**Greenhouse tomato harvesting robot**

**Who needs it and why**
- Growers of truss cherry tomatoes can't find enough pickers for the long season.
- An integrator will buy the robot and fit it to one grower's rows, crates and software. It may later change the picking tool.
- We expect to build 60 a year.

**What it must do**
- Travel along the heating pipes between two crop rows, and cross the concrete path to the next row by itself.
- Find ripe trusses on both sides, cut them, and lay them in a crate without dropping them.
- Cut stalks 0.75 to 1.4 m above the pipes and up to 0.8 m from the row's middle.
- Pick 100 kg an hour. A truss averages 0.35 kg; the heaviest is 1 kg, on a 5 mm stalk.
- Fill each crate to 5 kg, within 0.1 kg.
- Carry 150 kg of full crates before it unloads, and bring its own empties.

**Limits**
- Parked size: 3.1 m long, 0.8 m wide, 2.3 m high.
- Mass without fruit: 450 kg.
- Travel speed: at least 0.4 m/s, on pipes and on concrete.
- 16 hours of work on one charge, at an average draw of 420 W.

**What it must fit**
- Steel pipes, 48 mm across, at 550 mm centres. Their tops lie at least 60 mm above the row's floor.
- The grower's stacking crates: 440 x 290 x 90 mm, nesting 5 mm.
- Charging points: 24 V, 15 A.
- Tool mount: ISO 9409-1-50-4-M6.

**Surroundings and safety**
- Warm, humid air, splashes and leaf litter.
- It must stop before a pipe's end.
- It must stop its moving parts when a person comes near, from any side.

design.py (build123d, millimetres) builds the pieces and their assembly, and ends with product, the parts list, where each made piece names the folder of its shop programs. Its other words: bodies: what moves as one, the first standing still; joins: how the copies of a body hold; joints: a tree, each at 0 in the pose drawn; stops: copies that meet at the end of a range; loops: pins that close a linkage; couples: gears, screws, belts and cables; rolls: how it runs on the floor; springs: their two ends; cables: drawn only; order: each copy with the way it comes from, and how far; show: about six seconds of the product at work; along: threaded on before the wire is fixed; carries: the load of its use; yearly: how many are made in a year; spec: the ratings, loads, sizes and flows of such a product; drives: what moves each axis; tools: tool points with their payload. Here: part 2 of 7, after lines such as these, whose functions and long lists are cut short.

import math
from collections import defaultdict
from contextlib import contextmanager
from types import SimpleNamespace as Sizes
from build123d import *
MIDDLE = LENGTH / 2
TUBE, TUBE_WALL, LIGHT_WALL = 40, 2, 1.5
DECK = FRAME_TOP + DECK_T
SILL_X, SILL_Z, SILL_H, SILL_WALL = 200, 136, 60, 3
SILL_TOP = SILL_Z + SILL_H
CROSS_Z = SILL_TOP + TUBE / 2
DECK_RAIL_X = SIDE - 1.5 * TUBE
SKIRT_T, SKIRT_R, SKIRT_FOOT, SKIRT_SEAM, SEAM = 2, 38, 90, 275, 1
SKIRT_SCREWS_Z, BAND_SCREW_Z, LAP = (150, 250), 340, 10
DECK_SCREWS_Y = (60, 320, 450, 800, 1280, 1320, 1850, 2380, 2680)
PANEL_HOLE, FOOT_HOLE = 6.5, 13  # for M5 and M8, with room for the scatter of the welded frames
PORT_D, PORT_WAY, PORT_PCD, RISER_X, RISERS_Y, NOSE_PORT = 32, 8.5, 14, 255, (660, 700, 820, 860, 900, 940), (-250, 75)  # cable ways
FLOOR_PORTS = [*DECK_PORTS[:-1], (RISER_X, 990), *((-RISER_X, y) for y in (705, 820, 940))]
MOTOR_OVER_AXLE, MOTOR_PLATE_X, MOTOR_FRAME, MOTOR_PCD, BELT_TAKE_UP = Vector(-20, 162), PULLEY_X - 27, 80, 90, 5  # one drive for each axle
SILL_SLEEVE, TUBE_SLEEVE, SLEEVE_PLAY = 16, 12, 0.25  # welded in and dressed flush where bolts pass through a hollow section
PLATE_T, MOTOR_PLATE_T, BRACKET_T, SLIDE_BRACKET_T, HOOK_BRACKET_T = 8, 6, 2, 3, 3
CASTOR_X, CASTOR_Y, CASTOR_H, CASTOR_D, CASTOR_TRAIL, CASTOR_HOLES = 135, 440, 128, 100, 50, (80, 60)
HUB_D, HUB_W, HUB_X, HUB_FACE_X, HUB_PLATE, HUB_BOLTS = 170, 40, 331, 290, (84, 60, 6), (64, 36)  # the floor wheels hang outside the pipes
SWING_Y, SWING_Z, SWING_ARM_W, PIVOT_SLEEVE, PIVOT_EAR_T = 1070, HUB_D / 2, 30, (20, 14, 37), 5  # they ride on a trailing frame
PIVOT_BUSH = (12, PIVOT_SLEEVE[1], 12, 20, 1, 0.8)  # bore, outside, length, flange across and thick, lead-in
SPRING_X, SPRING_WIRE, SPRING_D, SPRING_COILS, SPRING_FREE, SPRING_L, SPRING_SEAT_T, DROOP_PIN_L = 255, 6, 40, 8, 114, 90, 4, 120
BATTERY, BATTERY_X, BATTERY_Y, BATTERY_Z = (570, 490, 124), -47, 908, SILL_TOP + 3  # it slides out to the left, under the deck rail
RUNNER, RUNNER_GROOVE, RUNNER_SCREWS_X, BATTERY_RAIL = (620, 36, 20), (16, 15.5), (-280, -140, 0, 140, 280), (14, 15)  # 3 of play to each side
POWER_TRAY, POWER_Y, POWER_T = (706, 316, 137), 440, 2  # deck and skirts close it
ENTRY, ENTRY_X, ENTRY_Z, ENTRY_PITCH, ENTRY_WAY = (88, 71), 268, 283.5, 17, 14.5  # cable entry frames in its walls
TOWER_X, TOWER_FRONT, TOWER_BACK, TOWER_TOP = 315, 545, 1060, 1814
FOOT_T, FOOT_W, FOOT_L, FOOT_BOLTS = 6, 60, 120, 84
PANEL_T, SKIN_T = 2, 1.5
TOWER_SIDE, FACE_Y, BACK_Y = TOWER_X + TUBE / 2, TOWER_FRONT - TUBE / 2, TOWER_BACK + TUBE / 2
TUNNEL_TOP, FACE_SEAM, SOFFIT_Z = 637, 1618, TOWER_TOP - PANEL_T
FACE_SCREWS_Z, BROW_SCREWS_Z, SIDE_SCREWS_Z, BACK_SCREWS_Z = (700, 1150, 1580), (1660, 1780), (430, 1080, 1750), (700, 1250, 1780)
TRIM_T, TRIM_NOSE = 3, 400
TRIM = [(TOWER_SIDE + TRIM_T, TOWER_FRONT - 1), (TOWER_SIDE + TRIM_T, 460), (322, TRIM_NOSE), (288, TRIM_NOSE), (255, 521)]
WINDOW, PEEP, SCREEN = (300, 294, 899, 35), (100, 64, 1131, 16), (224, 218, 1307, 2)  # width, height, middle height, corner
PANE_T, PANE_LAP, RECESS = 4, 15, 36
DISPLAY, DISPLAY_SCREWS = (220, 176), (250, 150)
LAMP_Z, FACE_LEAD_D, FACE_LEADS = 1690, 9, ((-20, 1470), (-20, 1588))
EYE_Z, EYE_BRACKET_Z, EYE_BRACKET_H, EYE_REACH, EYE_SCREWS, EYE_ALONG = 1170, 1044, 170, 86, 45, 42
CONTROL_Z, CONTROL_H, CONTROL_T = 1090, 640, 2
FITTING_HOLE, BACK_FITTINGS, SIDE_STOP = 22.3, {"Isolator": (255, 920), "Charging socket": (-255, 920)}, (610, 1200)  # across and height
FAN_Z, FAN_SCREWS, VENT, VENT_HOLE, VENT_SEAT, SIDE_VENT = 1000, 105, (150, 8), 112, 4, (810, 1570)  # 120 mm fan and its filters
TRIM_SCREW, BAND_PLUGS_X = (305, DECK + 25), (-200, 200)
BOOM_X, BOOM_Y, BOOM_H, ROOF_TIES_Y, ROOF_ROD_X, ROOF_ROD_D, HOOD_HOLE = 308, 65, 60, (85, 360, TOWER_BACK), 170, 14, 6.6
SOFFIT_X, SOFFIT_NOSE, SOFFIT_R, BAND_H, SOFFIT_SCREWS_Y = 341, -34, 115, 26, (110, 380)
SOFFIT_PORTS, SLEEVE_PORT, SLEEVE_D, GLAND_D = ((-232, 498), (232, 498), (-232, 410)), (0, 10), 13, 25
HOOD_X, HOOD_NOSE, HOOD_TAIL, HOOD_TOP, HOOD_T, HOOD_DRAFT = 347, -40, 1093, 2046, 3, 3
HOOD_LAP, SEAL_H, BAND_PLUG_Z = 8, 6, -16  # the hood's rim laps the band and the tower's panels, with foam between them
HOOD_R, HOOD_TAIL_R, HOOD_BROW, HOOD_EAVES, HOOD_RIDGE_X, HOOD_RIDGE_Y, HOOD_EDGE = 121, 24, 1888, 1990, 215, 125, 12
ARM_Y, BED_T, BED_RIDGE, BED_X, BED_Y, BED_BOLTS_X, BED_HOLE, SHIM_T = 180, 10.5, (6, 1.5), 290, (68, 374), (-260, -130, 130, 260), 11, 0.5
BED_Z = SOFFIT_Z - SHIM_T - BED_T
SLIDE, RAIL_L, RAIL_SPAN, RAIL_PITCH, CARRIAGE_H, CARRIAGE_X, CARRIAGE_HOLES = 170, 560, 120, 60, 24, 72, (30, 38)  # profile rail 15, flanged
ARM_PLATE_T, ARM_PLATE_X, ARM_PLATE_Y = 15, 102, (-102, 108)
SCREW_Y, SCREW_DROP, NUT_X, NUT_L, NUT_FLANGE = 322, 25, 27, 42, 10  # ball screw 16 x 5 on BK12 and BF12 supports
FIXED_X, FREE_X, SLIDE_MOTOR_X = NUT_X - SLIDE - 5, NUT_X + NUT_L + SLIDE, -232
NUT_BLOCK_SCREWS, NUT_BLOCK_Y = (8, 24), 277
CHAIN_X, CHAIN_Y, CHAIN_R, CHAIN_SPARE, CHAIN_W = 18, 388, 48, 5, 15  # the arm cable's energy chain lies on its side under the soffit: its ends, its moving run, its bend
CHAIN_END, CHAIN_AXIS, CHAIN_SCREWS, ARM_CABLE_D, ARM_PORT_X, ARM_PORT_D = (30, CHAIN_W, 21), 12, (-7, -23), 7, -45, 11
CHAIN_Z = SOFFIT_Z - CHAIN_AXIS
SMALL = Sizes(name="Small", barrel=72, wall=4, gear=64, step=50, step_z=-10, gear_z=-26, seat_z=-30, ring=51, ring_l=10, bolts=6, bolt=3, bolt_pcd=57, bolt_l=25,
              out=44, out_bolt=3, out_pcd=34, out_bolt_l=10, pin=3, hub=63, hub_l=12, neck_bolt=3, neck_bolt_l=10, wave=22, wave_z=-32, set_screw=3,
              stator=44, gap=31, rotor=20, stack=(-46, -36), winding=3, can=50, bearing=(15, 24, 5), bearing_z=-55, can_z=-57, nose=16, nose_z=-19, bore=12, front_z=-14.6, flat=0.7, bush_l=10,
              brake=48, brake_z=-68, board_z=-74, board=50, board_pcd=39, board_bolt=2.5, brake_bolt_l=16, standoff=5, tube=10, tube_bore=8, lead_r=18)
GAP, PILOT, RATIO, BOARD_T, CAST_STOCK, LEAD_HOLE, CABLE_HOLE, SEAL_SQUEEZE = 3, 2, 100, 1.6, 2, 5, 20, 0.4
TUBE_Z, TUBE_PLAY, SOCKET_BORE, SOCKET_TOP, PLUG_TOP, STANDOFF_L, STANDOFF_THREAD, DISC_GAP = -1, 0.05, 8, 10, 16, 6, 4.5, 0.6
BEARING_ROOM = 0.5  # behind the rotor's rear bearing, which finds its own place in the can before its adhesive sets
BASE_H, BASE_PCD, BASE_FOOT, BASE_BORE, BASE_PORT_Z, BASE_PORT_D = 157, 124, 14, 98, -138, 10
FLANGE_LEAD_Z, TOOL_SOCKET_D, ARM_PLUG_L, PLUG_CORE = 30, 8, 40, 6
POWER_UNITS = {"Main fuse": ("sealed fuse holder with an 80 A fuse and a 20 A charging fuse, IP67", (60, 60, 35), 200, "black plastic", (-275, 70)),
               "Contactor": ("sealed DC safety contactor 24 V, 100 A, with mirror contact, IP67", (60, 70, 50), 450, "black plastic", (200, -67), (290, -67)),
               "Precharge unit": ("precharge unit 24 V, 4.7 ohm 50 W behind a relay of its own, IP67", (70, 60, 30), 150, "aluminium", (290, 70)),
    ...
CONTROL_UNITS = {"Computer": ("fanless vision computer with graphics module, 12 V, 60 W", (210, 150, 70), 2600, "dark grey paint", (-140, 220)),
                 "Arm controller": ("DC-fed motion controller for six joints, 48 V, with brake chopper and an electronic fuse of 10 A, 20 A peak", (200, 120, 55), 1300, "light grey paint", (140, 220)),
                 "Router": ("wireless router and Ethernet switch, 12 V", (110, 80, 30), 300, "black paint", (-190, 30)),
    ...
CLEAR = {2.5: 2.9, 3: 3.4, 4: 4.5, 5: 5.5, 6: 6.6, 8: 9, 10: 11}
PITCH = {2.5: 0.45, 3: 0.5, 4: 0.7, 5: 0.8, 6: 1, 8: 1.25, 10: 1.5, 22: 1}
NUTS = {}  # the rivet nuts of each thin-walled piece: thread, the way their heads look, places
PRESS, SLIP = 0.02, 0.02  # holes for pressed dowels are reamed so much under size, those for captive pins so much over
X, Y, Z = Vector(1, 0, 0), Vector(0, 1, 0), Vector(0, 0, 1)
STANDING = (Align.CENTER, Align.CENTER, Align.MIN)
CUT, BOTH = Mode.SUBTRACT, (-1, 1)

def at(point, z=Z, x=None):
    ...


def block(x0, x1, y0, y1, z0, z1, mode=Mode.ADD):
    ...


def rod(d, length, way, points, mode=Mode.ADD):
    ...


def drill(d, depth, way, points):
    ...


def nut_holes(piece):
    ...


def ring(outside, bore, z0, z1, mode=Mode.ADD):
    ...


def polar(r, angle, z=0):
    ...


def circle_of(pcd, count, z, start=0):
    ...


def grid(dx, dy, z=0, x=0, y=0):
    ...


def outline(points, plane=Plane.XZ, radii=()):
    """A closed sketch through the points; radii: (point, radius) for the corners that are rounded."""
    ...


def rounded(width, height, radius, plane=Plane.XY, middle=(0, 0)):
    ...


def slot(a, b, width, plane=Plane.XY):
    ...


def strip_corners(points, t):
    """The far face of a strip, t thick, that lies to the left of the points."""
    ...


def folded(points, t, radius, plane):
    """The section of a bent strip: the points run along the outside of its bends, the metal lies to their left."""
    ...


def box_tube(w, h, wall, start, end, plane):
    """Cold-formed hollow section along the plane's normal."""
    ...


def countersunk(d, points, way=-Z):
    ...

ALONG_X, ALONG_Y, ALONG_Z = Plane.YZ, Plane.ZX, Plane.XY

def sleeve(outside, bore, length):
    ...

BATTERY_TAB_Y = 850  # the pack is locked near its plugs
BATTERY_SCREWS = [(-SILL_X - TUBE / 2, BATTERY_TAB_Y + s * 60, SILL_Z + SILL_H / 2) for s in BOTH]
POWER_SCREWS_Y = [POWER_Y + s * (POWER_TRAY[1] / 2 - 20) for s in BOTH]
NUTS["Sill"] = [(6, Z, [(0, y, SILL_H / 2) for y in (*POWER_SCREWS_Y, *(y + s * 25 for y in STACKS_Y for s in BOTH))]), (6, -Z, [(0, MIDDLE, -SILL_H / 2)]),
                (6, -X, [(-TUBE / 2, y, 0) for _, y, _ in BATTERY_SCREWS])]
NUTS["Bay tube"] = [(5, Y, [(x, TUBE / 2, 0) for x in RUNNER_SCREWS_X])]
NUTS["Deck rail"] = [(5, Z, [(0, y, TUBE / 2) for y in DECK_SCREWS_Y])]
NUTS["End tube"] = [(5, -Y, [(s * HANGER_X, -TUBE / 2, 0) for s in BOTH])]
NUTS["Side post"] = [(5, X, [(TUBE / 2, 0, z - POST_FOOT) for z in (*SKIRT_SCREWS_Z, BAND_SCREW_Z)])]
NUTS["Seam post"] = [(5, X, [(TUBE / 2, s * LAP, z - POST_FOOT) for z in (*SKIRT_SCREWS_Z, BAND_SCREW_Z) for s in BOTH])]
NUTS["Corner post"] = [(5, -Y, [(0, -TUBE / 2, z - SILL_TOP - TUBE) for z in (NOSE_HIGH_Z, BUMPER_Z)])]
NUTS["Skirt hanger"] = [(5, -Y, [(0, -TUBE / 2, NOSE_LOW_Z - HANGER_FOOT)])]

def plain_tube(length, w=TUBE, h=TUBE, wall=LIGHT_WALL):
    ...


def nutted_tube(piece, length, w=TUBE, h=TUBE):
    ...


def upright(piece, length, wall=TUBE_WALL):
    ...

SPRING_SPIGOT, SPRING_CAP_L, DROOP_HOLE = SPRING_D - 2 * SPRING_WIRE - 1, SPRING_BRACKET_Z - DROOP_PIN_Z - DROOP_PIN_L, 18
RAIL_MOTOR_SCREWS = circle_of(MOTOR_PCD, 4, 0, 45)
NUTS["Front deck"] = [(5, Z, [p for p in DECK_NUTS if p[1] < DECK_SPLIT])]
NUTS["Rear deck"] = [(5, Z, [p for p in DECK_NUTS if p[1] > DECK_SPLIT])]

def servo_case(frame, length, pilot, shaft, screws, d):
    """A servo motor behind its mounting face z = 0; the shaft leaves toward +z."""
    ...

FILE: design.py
def motor_shaft(d, length, key=0):
    """With its key, or else with a flat."""
    with BuildPart() as part:
        rod(d, length + 27, Z, [(0, 0, -27)])
        if key:
            block(0, d / 2 + 0.4 * key, -key / 2, key / 2, 10, length - 2)
        else:
            block(d / 2 - 0.5, d, -d, d, 5, length, CUT)
    return part.part


def make_rail_motor():
    return servo_case(MOTOR_FRAME, 260, 50, 16, RAIL_MOTOR_SCREWS, 6)


def make_rail_motor_shaft():
    return motor_shaft(16, 50, 5)


def make_castor_top():
    with BuildPart() as part:
        extrude(rounded(100, 85, 8), -3)
        rod(56, 11, -Z, [(0, 0, -3)])
        rod(14, 10, -Z, [(0, 0, -14)])
        rod(24, 3, -Z, [(0, 0, -22.2)])
        drill(CLEAR[8], 3, -Z, grid(*CASTOR_HOLES))
    return part.part


CASTOR_AXLE = Vector(0, CASTOR_TRAIL, CASTOR_D / 2 - CASTOR_H)


def make_castor_fork():
    _, y, z = CASTOR_AXLE
    with BuildPart() as part:
        rod(62, 7.9, -Z, [(0, 0, -14.1)])
        for x in (-22, 19):
            extrude(outline([(-22, -21), (22, -21), (y + 13, z), (y + 8, z - 12), (y - 12, z - 12)], Plane.YZ.offset(x)), 3)
        rod(12, 50, X, [CASTOR_AXLE - X * 25])
        drill(14.1, 30, -Z, [(0, 0, 0)])
    return part.part


def make_castor_wheel():
    r = CASTOR_D / 2
    with BuildPart() as part:
        revolve(outline([(6.05, -18.8), (14, -18.8), (14, -8), (r - 12, -8), (r - 12, -16), (r, -16), (r, 16), (r - 12, 16), (r - 12, 8), (14, 8), (14, 18.8), (6.05, 18.8)],
                        radii=[((r, s * 16), 5) for s in BOTH]), Axis.Z)
    return part.part


SWING_L, SWING_TUBE_X = MIDDLE - SWING_Y, HUB_FACE_X - HUB_PLATE[2]


def make_swing_tube():
    with BuildPart() as part:
        box_tube(TUBE, TUBE, TUBE_WALL, -SWING_TUBE_X, SWING_TUBE_X, ALONG_X)
        drill(DROOP_HOLE, TUBE, Z, [(s * SPRING_X, 0, -TUBE / 2) for s in BOTH])
    return part.part


def make_swing_arm():
    """The pivot's axis is x."""
    with BuildPart() as part:
        box_tube(TUBE, SWING_ARM_W, TUBE_WALL, -25, SWING_L - TUBE / 2, ALONG_Y)
        drill(PIVOT_SLEEVE[0] + SLEEVE_PLAY, SWING_ARM_W, X, [(-SWING_ARM_W / 2, 0, 0)])
    return part.part


def make_pivot_sleeve():
    return sleeve(*PIVOT_SLEEVE)


def make_pivot_bush():
    """Its flange seats on z = 0, and its barrel points down."""
    bore, outside, length, flange, t, lead_in = PIVOT_BUSH
    with BuildPart() as part:
        rod(outside, length, Z, [(0, 0, t - length)])
        chamfer(part.edges().filter_by(GeomType.CIRCLE).sort_by(Axis.Z)[0], lead_in, lead_in * math.tan(math.radians(30)), reference=part.faces().filter_by(GeomType.CYLINDER)[0])
        rod(flange, t, Z, [(0, 0, 0)])
        drill(bore, length, -Z, [(0, 0, t)])
        rims = part.edges().filter_by(GeomType.CIRCLE).group_by(Axis.Z)[-1].sort_by(SortBy.RADIUS)
        chamfer(rims[0], 0.3 * t)
        fillet(rims[-1], 0.2 * t)
    return part.part


def make_hub_plate():
    w, h, t = HUB_PLATE
    with BuildPart() as part:
        extrude(rounded(w, h, 8), t)
        drill(CLEAR[8], t, Z, grid(*HUB_BOLTS))
    return part.part


def make_axle_spring():
    return sleeve(SPRING_D, SPRING_D - 2 * SPRING_WIRE, SPRING_L)


HUB_FACE = HUB_FACE_X - HUB_X


def make_hub_stator():
    """The wheel's middle is the origin, its axle along z, its flange inboard."""
    with BuildPart() as part:
        extrude(rounded(*HUB_PLATE[:2], 8, Plane.XY.offset(HUB_FACE)), 18)
        rod(30, -HUB_FACE, Z, [(0, 0, HUB_FACE)])
        rod(110, 30, Z, [(0, 0, -15)])
        drill(8, 18, Z, grid(*HUB_BOLTS, HUB_FACE))
    return part.part


def make_hub_wheel():
    r, half = HUB_D / 2, HUB_W / 2
    with BuildPart() as part:
        revolve(outline([(15.05, -half), (r, -half), (r, half), (0, half), (0, 15.2), (55.5, 15.2), (55.5, -15.2), (15.05, -15.2)], radii=[((r, s * half), 9) for s in BOTH]), Axis.Z)
    return part.part


# ================================================================ supply
def entry_way(column, row, side=1):
    """In the tray's cable entries, at y = 0; the columns count outward."""
    return Vector(side * (ENTRY_X + (column - 2) * ENTRY_PITCH), 0, ENTRY_Z + (row - 1.5) * ENTRY_PITCH)


BATTERY_STOP_X, BATTERY_TAB_T, BATTERY_END = 110, 3, BATTERY_X - BATTERY[0] / 2
BATTERY_RAIL_Z = CROSS_Z - RUNNER_GROOVE[0] / 2
POLE_D, POLE_L, POLE_STEP, BATTERY_LEAD_D, PLUG_NECK = 14, 18, (60, 890, 258), 8, 40  # the step in the pack's outer end: how deep, how far back, its floor
POLE_WAYS = entry_way(4, 1, -1), entry_way(4, 3, -1)  # plus, minus
POLES = [Vector(BATTERY_END + POLE_STEP[0], y, way.Z) for y, way in zip((840, 790), POLE_WAYS)]
PLUG_REACH = POLES[0].X - POLE_WAYS[0].X


def make_battery():
    """In its place: rails at its sides; under it a slotted tab; at its outer end a folding handle, and a step in which two plug-in poles face the hand."""
    (w, d, h), end, tab = BATTERY, BATTERY_END, BATTERY_SCREWS[0][0]
    with BuildPart() as part:
        extrude(rounded(w, d, 8, Plane.XY.offset(BATTERY_Z), (BATTERY_X, BATTERY_Y)), h)
        block(end + 10, end + w - 10, BATTERY_Y - d / 2 - BATTERY_RAIL[1], BATTERY_Y + d / 2 + BATTERY_RAIL[1], BATTERY_RAIL_Z, BATTERY_RAIL_Z + BATTERY_RAIL[0])
        block(tab - BATTERY_TAB_T, tab, BATTERY_TAB_Y - 80, BATTERY_TAB_Y + 80, SILL_Z + 15, BATTERY_Z)
        handle, middle = Plane.YZ.offset(end), (BATTERY_Y, (BATTERY_Z + POLE_STEP[2]) / 2)
        extrude(rounded(150, 50, 14, handle, middle) - rounded(130, 30, 6, handle, middle), -10)
        block(end, end + POLE_STEP[0], BATTERY_Y - d / 2, POLE_STEP[1], POLE_STEP[2], BATTERY_Z + h, CUT)
        rod(POLE_D, POLE_L, -X, POLES)
        for _, y, z in BATTERY_SCREWS:
            extrude(slot((y - 3.5, z), (y + 3.5, z), CLEAR[6], Plane.YZ.offset(tab)), -BATTERY_TAB_T, mode=CUT)
        drill(6, 20, Z, [(BATTERY_STOP_X, BATTERY_Y, BATTERY_Z)])
    return part.part


def make_battery_plug():
    """Pushed over a pole that stands on z = 0; its lead leaves along x, and the button on its back unlocks it."""
    with BuildPart() as part:
        rod(24, PLUG_REACH + 10, Z, [(0, 0, 0)])
        rod(16, PLUG_NECK, X, [(0, 0, PLUG_REACH)])
        rod(12, 3, Z, [(0, 0, PLUG_REACH + 10)])
        drill(POLE_D - 0.04, POLE_L + 1, Z, [(0, 0, 0)])
    return part.part


def make_battery_runner():
    """Its back is z = 0."""
    (length, w, t), (groove, deep) = RUNNER, RUNNER_GROOVE
    with BuildPart() as part:
        block(-length / 2, length / 2, -w / 2, w / 2, 0, t)
        block(-length / 2, length / 2, -groove / 2, groove / 2, t - deep, t, CUT)
        drill(CLEAR[5], t, Z, [(x, 0, 0) for x in RUNNER_SCREWS_X])
        countersunk(5, [(x, 0, t - deep) for x in RUNNER_SCREWS_X])
    return part.part


def unit_screws(units, z):
    return [(x + s * (size[0] / 2 + 7), y, z) for _, size, _, _, *places in units.values() for x, y in places for s in BOTH]


NUTS["Power tray"] = [(4, Z, unit_screws(POWER_UNITS, POWER_T))]
ENTRIES = [at((i * ENTRY_X, k * (POWER_TRAY[1] / 2 - POWER_T), ENTRY_Z - SILL_TOP), -k * Y, X) for i, k in ((-1, 1), (1, 1), (1, -1))]
ENTRY_WAYS = [((i - 2) * ENTRY_PITCH, (k - 1.5) * ENTRY_PITCH) for i in range(5) for k in range(4)]


def make_power_tray():
    w, d, h = POWER_TRAY
    with BuildPart() as part:
        extrude(folded([(-d / 2, h), (-d / 2, 0), (d / 2, 0), (d / 2, h)], POWER_T, POWER_T, Plane.YZ), w / 2, both=True)
        drill(CLEAR[6] + 1.4, POWER_T, Z, [(s * SILL_X, y - POWER_Y) for s in BOTH for y in POWER_SCREWS_Y])
        for entry in ENTRIES:
            extrude(rounded(*ENTRY, 6, Plane(entry)), -POWER_T, mode=CUT)
        nut_holes("Power tray")
    return part.part


def make_cable_entry():
    """Snaps into a wall from the inside, z = 0; a membrane in each way closes round its cable, and the ways are drawn open."""
    w, h = ENTRY
    with BuildPart() as part:
        extrude(rounded(w + 8, h + 8, 10), 3)
        extrude(rounded(w, h, 6), -POWER_T)
        extrude(rounded(w + 2, h + 2, 7, Plane.XY.offset(-POWER_T)), -1.5)
        drill(ENTRY_WAY, 10, -Z, [(x, y, 3) for x, y in ENTRY_WAYS])
    return part.part


# ================================================================ tower frame: welded hollow sections
TOWER_FOOT = DECK + FOOT_T
CONTROL_SCREWS_Z = (CONTROL_Z + 25, CONTROL_Z + CONTROL_H - 25)


def make_foot_plate():
    with BuildPart() as part:
        extrude(rounded(FOOT_W, FOOT_L, 5, middle=(FOOT_W / 2 - TUBE / 2, 0)), FOOT_T)
        drill(FOOT_HOLE, FOOT_T, Z, [(0, s * FOOT_BOLTS / 2) for s in BOTH])
    return part.part


def post_nuts(out, heights, across=(0,)):
    return 5, out, [out * (TUBE / 2) + Z.cross(out) * a + Z * (z - TOWER_FOOT) for a in across for z in heights]


for hand, outward in (("Left", -X), ("Right", X)):
    NUTS[f"{hand} front post"] = [post_nuts(-Y, (*FACE_SCREWS_Z, *BROW_SCREWS_Z)), post_nuts(outward, SIDE_SCREWS_Z, (-LAP, LAP))]
    NUTS[f"{hand} back post"] = [post_nuts(-Y, CONTROL_SCREWS_Z), post_nuts(Y, BACK_SCREWS_Z), post_nuts(outward, SIDE_SCREWS_Z)]
NUTS["Boom"] = [(5, -Z, [(0, y, -BOOM_H / 2) for y in SOFFIT_SCREWS_Y])]
FLOOR_SCREWS_X, FLOOR_Z = (-200, 0, 200), TUNNEL_TOP + 2
NUTS["Floor tie"] = [(5, Y, [(x, TUBE / 2, 0) for x in FLOOR_SCREWS_X])]


def make_left_front_post():
    return upright("Left front post", TOWER_TOP - TOWER_FOOT)


def make_right_front_post():
    return upright("Right front post", TOWER_TOP - TOWER_FOOT)


def make_left_back_post():
    return upright("Left back post", TOWER_TOP - TOWER_FOOT)


def make_right_back_post():
    return upright("Right back post", TOWER_TOP - TOWER_FOOT)


def make_roof_tie():
    return plain_tube(2 * BOOM_X - TUBE)


def make_tower_tie():
    return plain_tube(2 * TOWER_X - TUBE)


def make_floor_tie():
    return nutted_tube("Floor tie", 2 * TOWER_X - TUBE)


def make_bed_tie():
    with BuildPart() as part:
        box_tube(TUBE, TUBE, TUBE_WALL, TUBE / 2 - BOOM_X, BOOM_X - TUBE / 2, ALONG_X)
        drill(TUBE_SLEEVE + SLEEVE_PLAY, TUBE, Z, [(x, 0, -TUBE / 2) for x in BED_BOLTS_X])
    return part.part


def make_boom():
    with BuildPart() as part:
        box_tube(BOOM_H, TUBE, TUBE_WALL, BOOM_Y, BACK_Y, ALONG_Y)
        nut_holes("Boom")
    return part.part


ROOF_ROD_L = HOOD_TOP - HOOD_T - TOWER_TOP - TUBE
ROOF_RODS = [(s * ROOF_ROD_X, y) for s in BOTH for y in (ROOF_TIES_Y[1], TOWER_BACK - 4)]


def make_roof_rod():
    with BuildPart() as part:
        rod(ROOF_ROD_D, ROOF_ROD_L, Z, [(0, 0, 0)])
        drill(5, 16, -Z, [(0, 0, ROOF_ROD_L)])
    return part.part


# ================================================================ tower skin
FACE = Plane.XZ.offset(-FACE_Y)
BEVEL = (Vector(TRIM[-1]) - Vector(TRIM[-2])).normalized()
EYE_SEAT = Vector(TRIM[-2]) + BEVEL * EYE_ALONG
EYE_SCREWS_Z = (EYE_BRACKET_Z + 20, EYE_BRACKET_Z + 70)


def face_sheet(z0, z1, screws, cut_outs=(), holes=()):
    with BuildPart() as part:
        block(-TOWER_SIDE, TOWER_SIDE, FACE_Y - PANEL_T, FACE_Y, z0, z1)
        drill(PANEL_HOLE, PANEL_T, -Y, [(s * TOWER_X, FACE_Y, z) for s in BOTH for z in screws])
        for w, h, z, r in cut_outs:
            extrude(rounded(w, h, r, FACE, (0, z)), PANEL_T, mode=CUT)
        for d, x, z in holes:
            drill(d, PANEL_T, -Y, [(x, FACE_Y, z)])
    return part.part


def make_face_panel():
    return face_sheet(TUNNEL_TOP, FACE_SEAM - SEAM, FACE_SCREWS_Z, (WINDOW, PEEP, SCREEN), [(FACE_LEAD_D, x, z) for x, z in FACE_LEADS])


def make_brow_panel():
    return face_sheet(FACE_SEAM + SEAM, SOFFIT_Z, BROW_SCREWS_Z, holes=[(FITTING_HOLE, 0, LAMP_Z), (ARM_PORT_D, ARM_PORT_X, CHAIN_Z)])


def pane(w, h, _, r):
    with BuildPart() as part:
        extrude(rounded(w + 2 * PANE_LAP, h + 2 * PANE_LAP, r + PANE_LAP), PANE_T)
    return part.part


def make_window():
    return pane(*WINDOW)


def make_peep_window():
    return pane(*PEEP)


def make_screen_recess():
    """Its rim lies on the back of the face; z points into the tower."""
    w, h = SCREEN[:2]
    with BuildPart() as part:
        extrude(rounded(w + 30, h + 30, 6), 3)
        with BuildSketch():
            Rectangle(w + 6, h + 6)
        with BuildSketch(Plane.XY.offset(RECESS)):
            Rectangle(DISPLAY[0] + 6, DISPLAY[1] + 6)
        loft()
        extrude(rounded(DISPLAY_SCREWS[0] + 16, DISPLAY[1] + 20, 6, Plane.XY.offset(RECESS)), -4)
        rod(11, 10, -Z, grid(*DISPLAY_SCREWS, RECESS))
        with BuildSketch():
            Rectangle(w, h)
        with BuildSketch(Plane.XY.offset(RECESS)):
            Rectangle(*DISPLAY)
        loft(mode=CUT)
        drill(5, 8, -Z, grid(*DISPLAY_SCREWS, RECESS))  # for heat-set inserts M4
    return part.part


def make_display_insert():
    with BuildPart() as part:
        ring(5, 4, -6, 0)
    return part.part


def make_display():
    with BuildPart() as part:
        extrude(rounded(DISPLAY_SCREWS[0] + 20, DISPLAY[1] + 16, 6), 3)
        extrude(rounded(DISPLAY[0] + 12, DISPLAY[1] + 16, 6), 30)
        drill(CLEAR[4], 3, Z, grid(*DISPLAY_SCREWS))
    return part.part


TRIM_SECTION = [*TRIM, *strip_corners(TRIM, -TRIM_T)[::-1]]
TRIM_FOOT, TRIM_TOP = DECK + 1, SOFFIT_Z - 1
TRIM_MIDDLE = (TRIM_FOOT + TRIM_TOP) / 2
for hand, up in (("Left", -Z), ("Right", Z)):
    NUTS[f"{hand} trim"] = [(4, Z.cross(BEVEL), [EYE_SEAT + up * (z - TRIM_MIDDLE) for z in EYE_SCREWS_Z])]


def post_trim(piece, side):
    """One extruded section for both posts, drilled for the right (1) or the left (-1), where it stands on its head."""
    with BuildPart() as part:
        extrude(outline(TRIM_SECTION, Plane.XY), (TRIM_TOP - TRIM_FOOT) / 2, both=True)
        drill(CLEAR[5], TRIM_T, X, [(TOWER_SIDE, TOWER_FRONT - LAP, side * (z - TRIM_MIDDLE)) for z in SIDE_SCREWS_Z])
        drill(CLEAR[4], TRIM_T, Y, [(TRIM_SCREW[0], TRIM_NOSE, side * (TRIM_SCREW[1] - TRIM_MIDDLE))])
        nut_holes(piece)
    return part.part


def make_right_trim():
    return post_trim("Right trim", 1)


def make_left_trim():
    return post_trim("Left trim", -1)


TRIM_FOOT_Y = DECK_SCREWS_Y[2] - TRIM_NOSE - TRIM_T
NUTS["Trim foot"] = [(4, -Y, [(0, 0, TRIM_SCREW[1] - DECK)])]


def make_trim_foot():
    """Holds the trim's nose from behind, under a screw of the deck."""
    reach = TRIM_SCREW[0] - DECK_RAIL_X
    with BuildPart() as part:
        extrude(folded([(0, 36), (0, 0), (TRIM_FOOT_Y, 0)], BRACKET_T, BRACKET_T, Plane.YZ), 12, both=True)
        extrude(rounded(2 * reach + 18, 20, 4, middle=(0, TRIM_FOOT_Y)), BRACKET_T)
        drill(PANEL_HOLE, BRACKET_T, Z, [(s * reach, TRIM_FOOT_Y) for s in BOTH])
        nut_holes("Trim foot")
    return part.part


def vent_holes(plane):
    with Locations(plane):
        Cylinder(VENT_HOLE / 2, 4 * SKIN_T, mode=CUT)
        with Locations(*grid(FAN_SCREWS, FAN_SCREWS)):
            Cylinder(CLEAR[4] / 2, 4 * SKIN_T, mode=CUT)


def make_side_panel():
    """Vent, stop button and screws."""
    with BuildPart() as part:
        block(0, SKIN_T, TOWER_FRONT + 1, BACK_Y, TRIM_FOOT, SOFFIT_Z)
        drill(PANEL_HOLE, SKIN_T, X, [(0, y, z) for y in (TOWER_FRONT + LAP, TOWER_BACK) for z in SIDE_SCREWS_Z])
        drill(FITTING_HOLE, SKIN_T, X, [(0, *SIDE_STOP)])
        vent_holes(at((0, *SIDE_VENT), X, Y))
    return part.part


def make_back_panel():
    with BuildPart() as part:
        block(-TOWER_SIDE - SKIN_T, TOWER_SIDE + SKIN_T, BACK_Y, BACK_Y + SKIN_T, TUNNEL_TOP, SOFFIT_Z)
        drill(PANEL_HOLE, SKIN_T, Y, [(s * TOWER_X, BACK_Y, z) for s in BOTH for z in BACK_SCREWS_Z])
        drill(FITTING_HOLE, SKIN_T, Y, [(x, BACK_Y, z) for x, z in BACK_FITTINGS.values()])
        vent_holes(at((0, BACK_Y, FAN_Z), Y, X))
    return part.part


FLOOR_Y = (TOWER_FRONT + TUBE / 2, TOWER_BACK - TUBE / 2)


def make_tower_floor():
    """Shuts the control room off from the crates' tunnel."""
    y0, y1 = FLOOR_Y
    with BuildPart() as part:
        extrude(folded([(y0, 34), (y0, 0), (y1, 0), (y1, 34)], SKIN_T, SKIN_T, Plane.YZ), TOWER_SIDE - 0.5, both=True)
        drill(PANEL_HOLE, y1 - y0, Y, [(x, y0, TUNNEL_TOP + TUBE / 2 - FLOOR_Z) for x in FLOOR_SCREWS_X])
        drill(PORT_D, SKIN_T, Z, FLOOR_PORTS)
    return part.part


def make_vent_filter():
    """Its louvres shed water toward -y; the filter mat behind them isn't drawn."""
    size, t = VENT
    with BuildPart() as part:
        extrude(rounded(size, size, 8), t)
        for y in range(-42, 43, 12):
            extrude(outline([(y, 0), (y + 8, 0), (y, t), (y - 8, t)], Plane.YZ), 44, both=True, mode=CUT)
        drill(CLEAR[4], t, Z, grid(FAN_SCREWS, FAN_SCREWS))
        drill(9, t, Z, grid(FAN_SCREWS, FAN_SCREWS, VENT_SEAT))
    return part.part


def make_fan():
    with BuildPart() as part:
        extrude(rounded(120, 120, 6), 25)
        ring(114, 44, 0, 25, CUT)
        with Locations((0, 0, 12)), PolarLocations(39, 7), Locations(Rot(35, 0, 0)):
            Box(38, 26, 1.5)
        drill(CLEAR[4], 25, Z, grid(FAN_SCREWS, FAN_SCREWS))
    return part.part


NUTS["Control plate"] = [(4, Z, unit_screws(CONTROL_UNITS, CONTROL_T))]


def make_control_plate():
    with BuildPart() as part:
        extrude(rounded(2 * TOWER_SIDE - 4, CONTROL_H, 8), CONTROL_T)
        drill(PANEL_HOLE, CONTROL_T, Z, grid(2 * TOWER_X, CONTROL_H - 50))
        nut_holes("Control plate")
    return part.part


EYE_T, EYE_WING = 2, 40


def eye_bracket(side):
    """Its back lies on x = 0 and its wing stands along +x at y = EYE_WING; on the right post it stands on its head."""
    with BuildPart() as part:
        extrude(folded([(EYE_REACH, EYE_WING), (0, EYE_WING), (0, -18)], EYE_T, EYE_T, Plane.XY), side * EYE_BRACKET_H)
        block(-1, EYE_REACH, EYE_WING - 8, EYE_WING + 1, 0, side * (EYE_BRACKET_H - 85), CUT)
        for z in EYE_SCREWS_Z:
            extrude(slot((0, side * (z - EYE_BRACKET_Z - 9)), (0, side * (z - EYE_BRACKET_Z + 9)), CLEAR[4], Plane.YZ), EYE_T, mode=CUT)
        drill(CLEAR[3], EYE_T, -Y, [(EYE_REACH - 14, EYE_WING, side * (EYE_Z - EYE_BRACKET_Z + s * EYE_SCREWS / 2)) for s in BOTH])
    return part.part


def make_right_camera_bracket():
    return eye_bracket(-1)


def make_left_camera_bracket():
    return eye_bracket(1)


def depth_camera(w, h, d, screws):
    with BuildPart() as part:
        extrude(rounded(w, h, min(h / 2 - 1, 9)), d)
        drill(9, 1.5, -Z, [(f * w, 0, d) for f in ((-0.33, -0.12, 0.2, 0.36) if w > 2 * h else (-0.22, 0.22))])
        drill(3, 6, Z, [(s * screws / 2, 0, 0) for s in BOTH])
    return part.part


def make_row_camera():
    return depth_camera(90, 25, 25, EYE_SCREWS)


# ================================================================ canopy
BED_BOLTS = [(x, y) for x in BED_BOLTS_X for y in ROOF_TIES_Y[:2]]
SOFFIT_END = FACE_Y - 1
RAIL_SCREWS = [(k * RAIL_PITCH, ARM_Y + s * RAIL_SPAN / 2) for k in range(-4, 5) for s in BOTH]
FIXED_SUPPORT, FREE_SUPPORT = (25, 12, (6, 19)), (20, 10, (10,))  # BK12 and BF12: length, bore, rows of screws
SUPPORT_SCREWS = [(x + row, SCREW_Y + s * 23) for x, rows in ((FIXED_X - FIXED_SUPPORT[0], FIXED_SUPPORT[2]), (FREE_X, FREE_SUPPORT[2])) for row in rows for s in BOTH]
SLIDE_BRACKET_SCREWS = [(SLIDE_MOTOR_X + 24, SCREW_Y + s * 24) for s in BOTH]

CHAIN_ENDS = {"frame": at((CHAIN_X, CHAIN_Y + 2 * CHAIN_R, SOFFIT_Z), -Z, X), "slide": at((CHAIN_X, CHAIN_Y, CHAIN_Z - CHAIN_AXIS), Z, X)}
SOFFIT_NOSES = [(s * SOFFIT_X, SOFFIT_NOSE) for s in BOTH]
SOFFIT = outline([*SOFFIT_NOSES, (SOFFIT_X, SOFFIT_END), (-SOFFIT_X, SOFFIT_END)], Plane.XY, [(corner, SOFFIT_R) for corner in SOFFIT_NOSES])


def make_soffit():
    with BuildPart() as part:
        extrude(SOFFIT, PANEL_T)
        drill(BED_HOLE, PANEL_T, Z, BED_BOLTS)
        drill(PANEL_HOLE, PANEL_T, Z, [(s * BOOM_X, y) for s in BOTH for y in SOFFIT_SCREWS_Y])
        drill(PORT_D, PANEL_T, Z, SOFFIT_PORTS)
        drill(GLAND_D + 0.4, PANEL_T, Z, [SLEEVE_PORT])
        drill(CLEAR[4], PANEL_T, Z, [(CHAIN_X + x, CHAIN_Y + 2 * CHAIN_R) for x in CHAIN_SCREWS])
    return part.part


def make_canopy_band():
    with BuildPart() as part:
        extrude(folded([(-SOFFIT_X, SOFFIT_END), (-SOFFIT_X, SOFFIT_NOSE), (SOFFIT_X, SOFFIT_NOSE), (SOFFIT_X, SOFFIT_END)], PANEL_T, SOFFIT_R - PANEL_T, Plane.XY), -BAND_H)
        extrude(band_plug(0, BAND_PLUGS_X[0], -SOFFIT_NOSE, BAND_PLUG_Z), -PANEL_T, mode=CUT)
        drill(FACE_LEAD_D, PANEL_T, Y, [(BAND_PLUGS_X[1], SOFFIT_NOSE, BAND_PLUG_Z)])
    return part.part


def band_plug(grow, x, out, z):
    return slot((x - 9, z), (x + 9, z), 11 + 2 * grow, Plane.XZ.offset(out))


def make_band_plug():
    """The band's face is y = 0."""
    with BuildPart() as part:
        extrude(band_plug(2, 0, 0, 0), 2)
        extrude(band_plug(0, 0, 0, 0), -PANEL_T)
        extrude(band_plug(0.6, 0, -PANEL_T, 0), -1.5)
    return part.part


def hood_form(wall=0, below=0):
    """The hood's outside, or with a wall its inside; below: how far the form runs on under z = 0, the tower's top."""
    lean, high = math.tan(math.radians(HOOD_DRAFT)), HOOD_TOP - TOWER_TOP
    grow = below * lean - wall / math.cos(math.radians(HOOD_DRAFT))
    corners = [(-HOOD_X - grow, HOOD_NOSE - grow), (HOOD_X + grow, HOOD_NOSE - grow), (HOOD_X + grow, HOOD_TAIL + grow), (-HOOD_X - grow, HOOD_TAIL + grow)]
    brow, eaves = HOOD_BROW - TOWER_TOP, HOOD_EAVES - TOWER_TOP
    front, side = Vector(0, HOOD_RIDGE_Y - HOOD_NOSE, high - brow), Vector(HOOD_RIDGE_X - HOOD_X, 0, high - eaves)
    slopes = [(Vector(0, HOOD_RIDGE_Y, high), X.cross(front).normalized()), (Vector(0, 0, high), Z)]
    slopes += [(Vector(s * HOOD_RIDGE_X, 0, high), Vector(s * side.Z, 0, -side.X).normalized()) for s in BOTH]
    with BuildPart() as part:
        extrude(outline(corners, Plane.XY.offset(-below), [(c, r + grow) for c, r in zip(corners, (HOOD_R, HOOD_R, HOOD_TAIL_R, HOOD_TAIL_R))]), high + below + 5, taper=HOOD_DRAFT)
        for point, normal in slopes:
            split(bisect_by=Plane(point - normal * wall, z_dir=normal), keep=Keep.BOTTOM)
        fillet(part.edges().filter_by(lambda e: min((e @ 0).Z, (e @ 1).Z) > 10), HOOD_EDGE - wall)
    return part.part


def make_hood():
    outside, inside = hood_form(0, HOOD_LAP), hood_form(HOOD_T, HOOD_LAP + 1)
    with BuildPart() as part:
        add(outside)
        add(inside, mode=CUT)
        drill(HOOD_HOLE, 10, -Z, [(x, y, HOOD_TOP - TOWER_TOP + 1) for x, y in ROOF_RODS])
    return part.part


def hood_seal(y0, y1, lapped):
    """Stuck inside the hood's rim, and squeezed against the outlines that it laps."""
    inside = hood_form(HOOD_T, HOOD_LAP)
    with BuildPart() as part:
        add(inside)
        block(-2 * HOOD_X, 2 * HOOD_X, y0, y1, -HOOD_LAP, SEAL_H - HOOD_LAP, Mode.INTERSECT)
        extrude(lapped, -HOOD_LAP, mode=CUT)
    return part.part


def make_band_seal():
    return hood_seal(2 * HOOD_NOSE, SOFFIT_END, SOFFIT)


def make_tower_seal():
    trim, skin = TOWER_SIDE + TRIM_T, TOWER_SIDE + SKIN_T
    side = [(trim, SOFFIT_END), (trim, TOWER_FRONT), (skin, TOWER_FRONT), (skin, BACK_Y + SKIN_T)]
    return hood_seal(SOFFIT_END, 2 * HOOD_TAIL, outline([*side, *((-x, y) for x, y in side[::-1])], Plane.XY))


# ================================================================ cross slide
RIDGE_Y = ARM_Y - RAIL_SPAN / 2 - 7.5


def slide_bed_blank():
    with BuildPart() as part:
        extrude(rounded(2 * BED_X, BED_Y[1] - BED_Y[0], 8, Plane.XY.offset(BED_T), (0, sum(BED_Y) / 2)), -BED_T - BED_RIDGE[1])
        for s in BOTH:
            extrude(rounded(220, RAIL_SPAN - 50, 15, middle=(s * 130, ARM_Y)), BED_T, both=True, mode=CUT)
        drill(BED_HOLE, 2 * BED_T, -Z, [(x, y, BED_T) for x, y in BED_BOLTS])
    return part.part


def make_slide_bed():
    """The rails' face is milled, and leaves a ridge that the front rail is pushed against; the rear rail is set parallel by running the carriages."""
    blank = slide_bed_blank()
    with BuildPart() as part:
        add(blank)
        for y0, y1 in ((BED_Y[0], RIDGE_Y - BED_RIDGE[0]), (RIDGE_Y, BED_Y[1])):
            block(-BED_X, BED_X, y0, y1, -BED_RIDGE[1], 0, CUT)
        drill(4, BED_T, Z, RAIL_SCREWS)
        drill(5, BED_T, Z, [*SUPPORT_SCREWS, *SLIDE_BRACKET_SCREWS])
    return part.part


def make_guide_rail():
    with BuildPart() as part:
        extrude(outline([(-7.5, 0), (7.5, 0), (7.5, 5), (5.5, 7), (5.5, 9), (7.5, 11), (7.5, 15), (-7.5, 15), (-7.5, 11), (-5.5, 9), (-5.5, 7), (-7.5, 5)], Plane.YZ), RAIL_L / 2, both=True)
        holes = [(k * RAIL_PITCH, 0, 15) for k in range(-4, 5)]
        drill(CLEAR[4], 15, -Z, holes)
        drill(7.5, 5.3, -Z, holes)
    return part.part


def make_carriage():
    with BuildPart() as part:
        block(-30.5, 30.5, -17, 17, 4.3, CARRIAGE_H - 0.5)
        block(-20, 20, -23.5, 23.5, CARRIAGE_H - 9, CARRIAGE_H)
        extrude(outline([(-7.55, 0), (7.55, 0), (7.55, 5), (5.55, 7.05), (5.55, 8.95), (7.55, 10.9), (7.55, 15.1), (-7.55, 15.1), (-7.55, 10.9), (-5.55, 8.95), (-5.55, 7.05), (-7.55, 5)], Plane.YZ), 31, both=True, mode=CUT)
        drill(5, 9, -Z, grid(*CARRIAGE_HOLES, CARRIAGE_H))
    return part.part


CARRIAGES = grid(2 * CARRIAGE_X, RAIL_SPAN)
CARRIAGE_SCREWS = [p for x, y, _ in CARRIAGES for p in grid(*CARRIAGE_HOLES, x=x, y=y)]
TONGUE_SCREWS = [(NUT_X + NUT_FLANGE + x, NUT_BLOCK_Y - ARM_Y, 0) for x in NUT_BLOCK_SCREWS]


ARM_PLATE = rounded(2 * ARM_PLATE_X, ARM_PLATE_Y[1] - ARM_PLATE_Y[0], 6, middle=(0, sum(ARM_PLATE_Y) / 2))


def make_arm_plate():
    with BuildPart() as part:
        extrude(ARM_PLATE, ARM_PLATE_T)
        drill(CLEAR[5], ARM_PLATE_T, Z, [*CARRIAGE_SCREWS, *TONGUE_SCREWS])
        drill(10, 6, Z, [*CARRIAGE_SCREWS, *TONGUE_SCREWS])
        drill(8, ARM_PLATE_T, Z, base_bolts(0))
        drill(6 - PRESS, ARM_PLATE_T, Z, circle_of(BASE_PCD, 2, 0, 90))
    return part.part


NUT_SCREWS = [polar(19, a) for a in (45, 135, 225, 315)]
NUT_BLOCK_L, TONGUE_Z, TONGUE_Y = NUT_L - NUT_FLANGE, SCREW_DROP - CARRIAGE_H, ARM_Y + ARM_PLATE_Y[1] + 0.5 - SCREW_Y
SLIDE_NUT_D, NUT_BLOCK_BACK, CHAIN_BRACKET_DROP = 28, 24, 5
NUT_BLOCK = outline([(TONGUE_Y + 6, -21), (NUT_BLOCK_BACK, -21), (NUT_BLOCK_BACK, 21), (TONGUE_Y - 22, 21), (TONGUE_Y - 22, TONGUE_Z), (TONGUE_Y + 6, TONGUE_Z)], Plane.XY, [((TONGUE_Y + 6, TONGUE_Z), 5.5)])


def make_nut_block():
    """The screw's axis is z; x runs back along the canopy and y up."""
    with BuildPart() as part:
        extrude(NUT_BLOCK, NUT_BLOCK_L)
        drill(SLIDE_NUT_D, NUT_BLOCK_L, Z, [(0, 0, 0)])
        drill(5, 15, Z, NUT_SCREWS)
        drill(5, 20, Y, [(NUT_BLOCK_Y - SCREW_Y, TONGUE_Z, z) for z in NUT_BLOCK_SCREWS])
        drill(4, 8.5, -X, [(NUT_BLOCK_BACK, -CHAIN_BRACKET_DROP, z) for z in NUT_BLOCK_SCREWS])
    return part.part


CHAIN_BRACKET_Y = SCREW_Y + NUT_BLOCK_BACK
CHAIN_BRACKET_SCREWS = [Vector(NUT_X + NUT_FLANGE + x, CHAIN_BRACKET_Y, BED_Z - SCREW_DROP - CHAIN_BRACKET_DROP) for x in NUT_BLOCK_SCREWS]


def make_chain_bracket():
    """In its place: it carries the energy chain's moving end behind the nut block."""
    (left, right), top, t = CHAIN_BRACKET_SCREWS, CHAIN_Z - CHAIN_AXIS, BRACKET_T
    x0, x1 = left.X - 6, right.X + 6
    with BuildPart() as part:
        extrude(folded([(CHAIN_Y, top), (CHAIN_BRACKET_Y, top), (CHAIN_BRACKET_Y, left.Z - 7)], t, t, Plane.YZ.offset(x0)), x1 - x0)
        block(CHAIN_X - CHAIN_END[0] - 2, x1, CHAIN_Y - 10, CHAIN_Y + 10, top - t, top)
        drill(CLEAR[4], t, Y, CHAIN_BRACKET_SCREWS)
        drill(CLEAR[4], t, -Z, [(CHAIN_X + x, CHAIN_Y, top) for x in CHAIN_SCREWS])
    return part.part


def make_chain_end():
    """It is screwed down on z = 0, and the chain leaves along x; the cable is tied to the comb at its back."""
    length, w, h = CHAIN_END
    with BuildPart() as part:
        block(-length, 0, -w / 2, w / 2, 0, h)
        drill(ARM_CABLE_D + 0.4, length, -X, [(0, 0, CHAIN_AXIS)])
        block(-length, 10 - length, -w / 2, w / 2, CHAIN_AXIS, h, CUT)
        drill(4, 7.5, Z, [(x, 0, 0) for x in CHAIN_SCREWS])
    return part.part


def ball_screw(d, thread, steps):
    """The thread starts at z = 0; steps: (diameter, from, to) of the journals."""
    with BuildPart() as part:
        rod(d, thread, Z, [(0, 0, 0)])
        for journal, z0, z1 in steps:
            rod(journal, z1 - z0, Z, [(0, 0, z0)])
    return part.part


def ball_nut(d, body, length, flange, flats, holes, hole):
    with BuildPart() as part:
        ring(flange, d + 0.1, 0, NUT_FLANGE)
        block(-flange, flange, -flats / 2, flats / 2, 0, NUT_FLANGE, Mode.INTERSECT)
        ring(body - 0.04, d + 0.1, 0, length)
        drill(hole, NUT_FLANGE, Z, holes)
    return part.part


SLIDE_JOURNAL, SLIDE_LOCK_NUT, LIFT_JOURNAL, LIFT_LOCK_NUT = 39, 11, 27, 8  # each fixed support's bearings are clamped to the screw's shoulder by a lock nut


def make_slide_screw():
    thread = FREE_X - FIXED_X
    return ball_screw(16, thread, [(12, -SLIDE_JOURNAL, 0), (10, -SLIDE_JOURNAL - 15, -SLIDE_JOURNAL), (10, thread, thread + 20)])


def make_slide_nut():
    return ball_nut(16, SLIDE_NUT_D, NUT_L, 48, 40, NUT_SCREWS, CLEAR[5])


def support(length, bore, rows):
    """A screw's bearing block: its foot toward +y."""
    with BuildPart() as part:
        block(-30, 30, -7, SCREW_DROP, 0, length)
        block(-17, 17, -18, 0, 0, length)
        drill(bore + 4.1, length, Z, [(0, 0, 0)])
        drill(CLEAR[5], 40, -Y, [(s * 23, SCREW_DROP, z) for z in rows for s in BOTH])
    return part.part


def support_ring(outside, bore, length, spacer):
    """The inner rings of a support, with the spacer that stands out toward the lock nut."""
    with BuildPart() as part:
        ring(outside, bore, -spacer, length)
    return part.part


def make_slide_motor_bracket():
    """The motor's face lies on x = 0, its axis on z = 0; the foot lies under the bed."""
    with BuildPart() as part:
        extrude(folded([(34, SCREW_DROP), (0, SCREW_DROP), (0, -24)], SLIDE_BRACKET_T, SLIDE_BRACKET_T, Plane.XZ), 32, both=True)
        drill(22.2, SLIDE_BRACKET_T, X, [(0, 0, 0)])
        drill(CLEAR[3], SLIDE_BRACKET_T, X, [(0, y, z) for y, z, _ in SMALL_MOTOR_SCREWS])
        drill(CLEAR[5], SLIDE_BRACKET_T, -Z, [(x - SLIDE_MOTOR_X, y - SCREW_Y, SCREW_DROP) for x, y in SLIDE_BRACKET_SCREWS])
    return part.part


SMALL_MOTOR_SCREWS = [(s * 15.5, s * 15.5, 0) for s in BOTH]  # 42 mm frame, NEMA 17


def make_slide_motor():
    return servo_case(42, 105, 22, 8, SMALL_MOTOR_SCREWS, 3)


COUPLING_SCREWS = (4.5, 21.5)


def coupling(first, second):
    with BuildPart() as part:
        revolve(outline([(first / 2, 0), (10, 0), (10, 9), (9, 9), (9, 17), (10, 17), (10, 26), (second / 2, 26), (second / 2, 13), (first / 2, 13)]), Axis.Z)
        drill(4, 10, X, [(0, 0, z) for z in COUPLING_SCREWS])
    return part.part


# ================================================================ arm joints: two sizes of one cartridge
def gear_bolts(j, z):
    return circle_of(j.bolt_pcd, j.bolts, z, 180 / j.bolts)


def out_bolts(j, z):
    return circle_of(j.out_pcd, 6, z, 30)


def board_bolts(j, z):
    return circle_of(j.board_pcd, 3, z, 60)


def brake_bolts(j, z):
    return circle_of(j.board_pcd, 3, z, 90)


def neck_bolts(j):
    return [k * 60 for k in range(6)]


def reducer_housing(j):
    """Circular spline and the outer ring of the crossed roller bearing."""
    with BuildPart() as part:
        revolve(outline([(j.out / 2 + 0.1, -1), (j.step / 2, -1), (j.step / 2, j.step_z), (j.gear / 2 - 0.02, j.step_z), (j.gear / 2 - 0.02, j.gear_z + 0.5), (j.gear / 2 - 0.5, j.gear_z),
                         (j.wave / 2 + 0.1, j.gear_z), (j.wave / 2 + 0.1, j.gear_z + 2), (j.out / 2 + 0.1, j.gear_z + 2)]), Axis.Z)
        drill(CLEAR[j.bolt], -j.gear_z, Z, gear_bolts(j, j.gear_z))
    return part.part


def reducer_output(j):
    """Output flange with its clocking pin, the boss of the input bearing, and the flexspline cup."""
    seat, floor, back = j.bearing[1] / 2, j.front_z + j.bearing[2], 0.35 * j.gear_z
    with BuildPart() as part:
        revolve(outline([(SOCKET_BORE / 2, PILOT), (j.out / 2 - 0.5, PILOT), (j.out / 2 - 0.02, PILOT - 0.5), (j.out / 2 - 0.02, j.gear_z + 2.2), (j.out / 2 - 1, j.gear_z + 2.2),
                         (j.out / 2 - 1, back), (seat + 3, back), (seat + 3, j.front_z), (seat, j.front_z), (seat, floor), (seat - 1.4, floor), (seat - 1.4, back),
                         (j.tube / 2 + 0.5, back), (j.tube / 2, back + 0.5), (j.tube / 2, TUBE_Z), (SOCKET_BORE / 2, TUBE_Z)]), Axis.Z)
        drill(j.out_bolt, 2 * j.out_bolt + 1, -Z, out_bolts(j, PILOT))
        rod(j.pin - 0.04, j.pin, Z, [polar(j.out_pcd / 2, 0, PILOT)])
    return part.part


def wave_generator(j):
    with BuildPart() as part:
        revolve(outline([(j.nose / 2, j.wave_z), (j.wave / 2, j.wave_z), (j.wave / 2, j.gear_z + 2.2), (j.out / 2 - 1.1, j.gear_z + 2.2), (j.out / 2 - 1.1, j.nose_z + 1),
                         (j.wave / 2, j.nose_z + 1), (j.wave / 2, j.nose_z + 4), (j.nose / 2, j.nose_z + 4)]), Axis.Z)
        drill(j.set_screw, j.wave, X, [(0, 0, (j.wave_z + j.gear_z) / 2)])
    return part.part


def rotor_shaft_outline(j):
    """From the nose: the input bearing's journal, the wave generator's seat, a collar, the rotor's seat, the rear bearing's journal, and the seat of brake and encoder."""
    journal, shoulder = j.bearing[0] / 2 + 0.006, j.bearing_z + j.bearing[2]
    slip, nose, end = j.bearing[0] / 2 - 0.015, j.front_z + j.bearing[2], j.board_z + 2
    return [(slip - 0.5, nose), (slip + 0.01, nose - 0.5), (slip + 0.01, j.front_z), (j.nose / 2 - 0.015, j.front_z), (j.nose / 2 - 0.015, j.wave_z), (j.rotor / 2 + 2, j.wave_z), (j.rotor / 2 + 2, j.stack[1]),
            (j.rotor / 2 - 0.015, j.stack[1]), (j.rotor / 2 - 0.015, j.stack[0]), (journal + 1.4, j.stack[0] - 1), (journal + 1.4, shoulder), (journal, shoulder),
            (journal, j.bearing_z - 0.5), (slip, j.bearing_z - 1), (slip, end + 0.5), (slip - 0.5, end)]


def rotor_shaft_bore(j):
    """From the rear end: the seat of the cable tube's bush, then clear of the tube."""
    end, r = j.board_z + 2, j.bore / 2
    return [(r + 0.2, end), (r, end + 0.2), (r, end + j.bush_l), (r - 0.25, end + j.bush_l), (r - 0.25, j.front_z + j.bearing[2])]


def brake_flat(j):
    return j.bearing[0] / 2 - j.flat


def rotor_shaft(j):
    with BuildPart() as part:
        revolve(outline([*rotor_shaft_outline(j), *rotor_shaft_bore(j)]), Axis.Z)
        block(brake_flat(j), j.rotor, -j.rotor, j.rotor, j.board_z, j.can_z + 1, CUT)  # drives the brake's hub
    return part.part


def rotor(j):
    with BuildPart() as part:
        ring(j.gap - 1.2, j.rotor, *j.stack)
    return part.part


def stator(j):
    with BuildPart() as part:
        ring(j.stator, j.gap, *j.stack)
        ring(j.stator - 4, j.gap + 2, j.stack[0] - j.winding, j.stack[1] + j.winding)
    return part.part


def motor_can_outline(j):
    pilot = j.bearing[1] / 2 + 1  # centres the brake
    return [(j.gear / 2 - 0.5, j.gear_z), (j.gear / 2 - 0.02, j.gear_z - 0.5), (j.gear / 2 - 0.02, j.seat_z), (j.can / 2, j.seat_z), (j.can / 2, j.can_z + 1), (j.can / 2 - 1, j.can_z),
            (pilot - 0.02, j.can_z), (pilot - 0.02, j.can_z - 0.7), (pilot - 0.32, j.can_z - 1)]


def motor_can_bore(j):
    bond, seat, floor = j.stator / 2 + 0.025, j.bearing[1] / 2 + 0.005, j.bearing_z + j.bearing[2]
    return [(bond + 0.5, j.gear_z), (bond, j.gear_z - 0.5), (bond, j.stack[0]), (j.stator / 2 - 1, j.stack[0]), (j.stator / 2 - 1, floor), (seat + 0.4, floor), (seat, floor - 0.4),
            (seat, j.bearing_z - BEARING_ROOM), (seat - 1.4, j.bearing_z - BEARING_ROOM), (seat - 1.4, j.can_z - 1)]


def motor_can(j):
    with BuildPart() as part:
        revolve(outline([*motor_can_outline(j), *motor_can_bore(j)[::-1]]), Axis.Z)
        drill(CLEAR[j.bolt], j.gear_z - j.seat_z, Z, gear_bolts(j, j.seat_z))
        drill(j.board_bolt, j.bearing[2] + 2, Z, brake_bolts(j, j.can_z))
        drill(LEAD_HOLE, j.bearing[2] + 2, Z, [(j.lead_r, 0, j.can_z)])  # motor leads
    return part.part


def bearing_inner(j):
    bore, outside, width = j.bearing
    return sleeve(bore + 0.32 * (outside - bore), bore, width)


def bearing_outer(j):
    bore, outside, width = j.bearing
    return sleeve(outside, bore + 0.32 * (outside - bore) + 0.1, width)


def brake_body(j):
    with BuildPart() as part:
        ring(j.brake, j.bearing[0] + 5, j.brake_z, j.can_z)
        drill(j.bearing[1] + 2, 1.2, -Z, [(0, 0, j.can_z)])
        ring(2 * j.lead_r - 6, j.bearing[0], j.can_z - 4.2, j.can_z - 1.8, CUT)
        drill(CLEAR[j.board_bolt], j.can_z - j.brake_z, Z, brake_bolts(j, j.brake_z))
        drill(j.board_bolt, STANDOFF_L + 2, Z, board_bolts(j, j.brake_z))
        block(j.lead_r - 2.5, j.brake, -2.5, 2.5, j.brake_z, j.can_z, CUT)  # way for the motor leads
    return part.part


def brake_disc(j):
    """Its hub has a D bore, and stands between the bearing's inner ring and the encoder ring."""
    with BuildPart() as part:
        ring(j.bearing[0] + 4.6, j.bearing[0], j.brake_z, j.can_z - 1.2)
        ring(j.bearing[0] + 2.8, j.bearing[0] + 0.1, j.can_z - 1.2, j.bearing_z)
        ring(2 * j.lead_r - 6.4, j.bearing[0], j.can_z - 4, j.can_z - 2)
        block(brake_flat(j) + 0.02, j.bearing[0] / 2 + 0.5, -5, 5, j.brake_z, j.can_z - 1.2)
    return part.part


def rotor_encoder(j):
    """An optical disc, so that no second magnet disturbs the output's sensor; its collar stops on the brake's hub, and keeps it clear of the brake's body."""
    with BuildPart() as part:
        ring(j.bearing[0] + 13, j.bearing[0] + 0.02, j.board_z + 3, j.brake_z - DISC_GAP)
        ring(j.bearing[0] + 3.6, j.bearing[0] + 0.02, j.brake_z - DISC_GAP, j.brake_z)
    return part.part


def output_encoder(j):
    """It gives its sensor 40 to 100 mT. Its lip stops on the tube's end, and spares the cables the tube's edge."""
    end = j.board_z - 7
    with BuildPart() as part:
        ring(j.tube + 11, j.tube, end, end + 2.5)
        ring(j.tube + 11, j.tube_bore, end - 0.8, end)
    return part.part


def cable_tube(j):
    """Lines the spinning shaft, and brings the output's angle back to the board; it stops in the output, and runs in a bush at the shaft's rear end."""
    with BuildPart() as part:
        ring(j.tube - TUBE_PLAY, j.tube_bore, j.board_z - 7, TUBE_Z)
    return part.part


def standoff(j):
    """It seats on z = 0, and its stud points down."""
    d, pitch, hanging = j.board_bolt, PITCH[j.board_bolt], (Align.CENTER, Align.CENTER, Align.MAX)
    with BuildPart() as part:
        Cylinder(0.59 * j.standoff, STANDOFF_L, align=STANDING)
        chamfer(part.edges().filter_by(GeomType.CIRCLE), 0.08 * j.standoff)
        with BuildSketch():
            RegularPolygon(j.standoff / 2, 6, major_radius=False, rotation=30)
        extrude(amount=STANDOFF_L, mode=Mode.INTERSECT)
        drill(d, STANDOFF_THREAD, -Z, [(0, 0, STANDOFF_L)])
        Cylinder(d / 2 - 0.65 * pitch, 1.5 * pitch, align=hanging)
        with Locations((0, 0, -1.5 * pitch)):
            Cylinder(d / 2, STANDOFF_L - 1.5 * pitch, align=hanging)
        chamfer(part.edges().group_by(Axis.Z)[0], 0.6 * pitch)
    return part.part


def make_joint_socket():
    """Ends a cartridge's harness on its output."""
    with BuildPart() as part:
        rod(16, SOCKET_TOP - PILOT, Z, [(0, 0, PILOT)])
        rod(SOCKET_BORE + 0.04, PILOT - TUBE_Z, Z, [(0, 0, TUBE_Z)])
        drill(11, 6, -Z, [(0, 0, SOCKET_TOP)])
        block(0, 6.5, -1, 1, SOCKET_TOP - 6, SOCKET_TOP, CUT)
    return part.part


def make_joint_plug():
    with BuildPart() as part:
        rod(14, PLUG_TOP - SOCKET_TOP, Z, [(0, 0, SOCKET_TOP)])
        rod(11.02, 5.5, -Z, [(0, 0, SOCKET_TOP)])
        block(0, 6.4, -0.9, 0.9, SOCKET_TOP - 5.5, SOCKET_TOP)  # key
    return part.part


def inline_plug(d, length, bore):
    """A plug in its socket, along z; a cable ends in each half."""
    r, half = d / 2, length / 2
    with BuildPart() as part:
        side = [(0, -PLUG_CORE), (bore / 2, -PLUG_CORE), (bore / 2, -half), (bore / 2 + 1, -half), (r - 1, 6 - half), (r - 1, -5), (r, -5), (r, -0.4)]
        revolve(outline([*side, (r - 0.5, 0), *((x, -z) for x, z in side[::-1])]), Axis.Z)
    return part.part


SUPPLY_PADS, SUPPLY_PITCH, SUPPLY_HOLE = ((-15.4, -16.6), (-17.9, -12.8)), 4.6, 1.45  # on the small board: 48 V in and on, for cores of 1 mm2
SUPPLY_SECTOR = 230


def board_spread(j):
    """How far the groups of parts move outward from their places on the small board."""
    return 0.8 * (j.board - SMALL.board) / 2


def drive_board(j):
    """Its parts stand on +z, which faces away from the motor."""
    with BuildPart() as part:
        ring(j.board, j.tube + 1, 0, BOARD_T)
        drill(j.board_bolt + 0.2, BOARD_T, Z, board_bolts(j, 0))
        drill(SUPPLY_HOLE, BOARD_T, Z, [Vector(pad) + X * dx + polar(board_spread(j), SUPPLY_SECTOR) for pad in SUPPLY_PADS for dx in (0, SUPPLY_PITCH)])
    return part.part


def gap_seal(j):
    """Its bead presses on the face of the next link."""
    r = j.barrel / 2
    with BuildPart() as part:
        revolve(outline([(j.gear / 2 - 2, -0.4), (r - 2.4, -0.4), (r - 1.8, SEAL_SQUEEZE), (r - 1.2, SEAL_SQUEEZE), (r - 0.6, -0.4), (r, -0.4), (r, -GAP), (j.gear / 2 + 0.4, -GAP), (j.gear / 2 + 0.4, -GAP - 2), (j.gear / 2 - 2, -GAP - 2)]), Axis.Z)
    return part.part


def hub_outline(j):
    return [(j.hub / 2 - 0.5, 0), (j.hub / 2 - 0.02, 0.5), (j.hub / 2 - 0.02, j.hub_l - 1), (j.hub / 2 - 1, j.hub_l)]
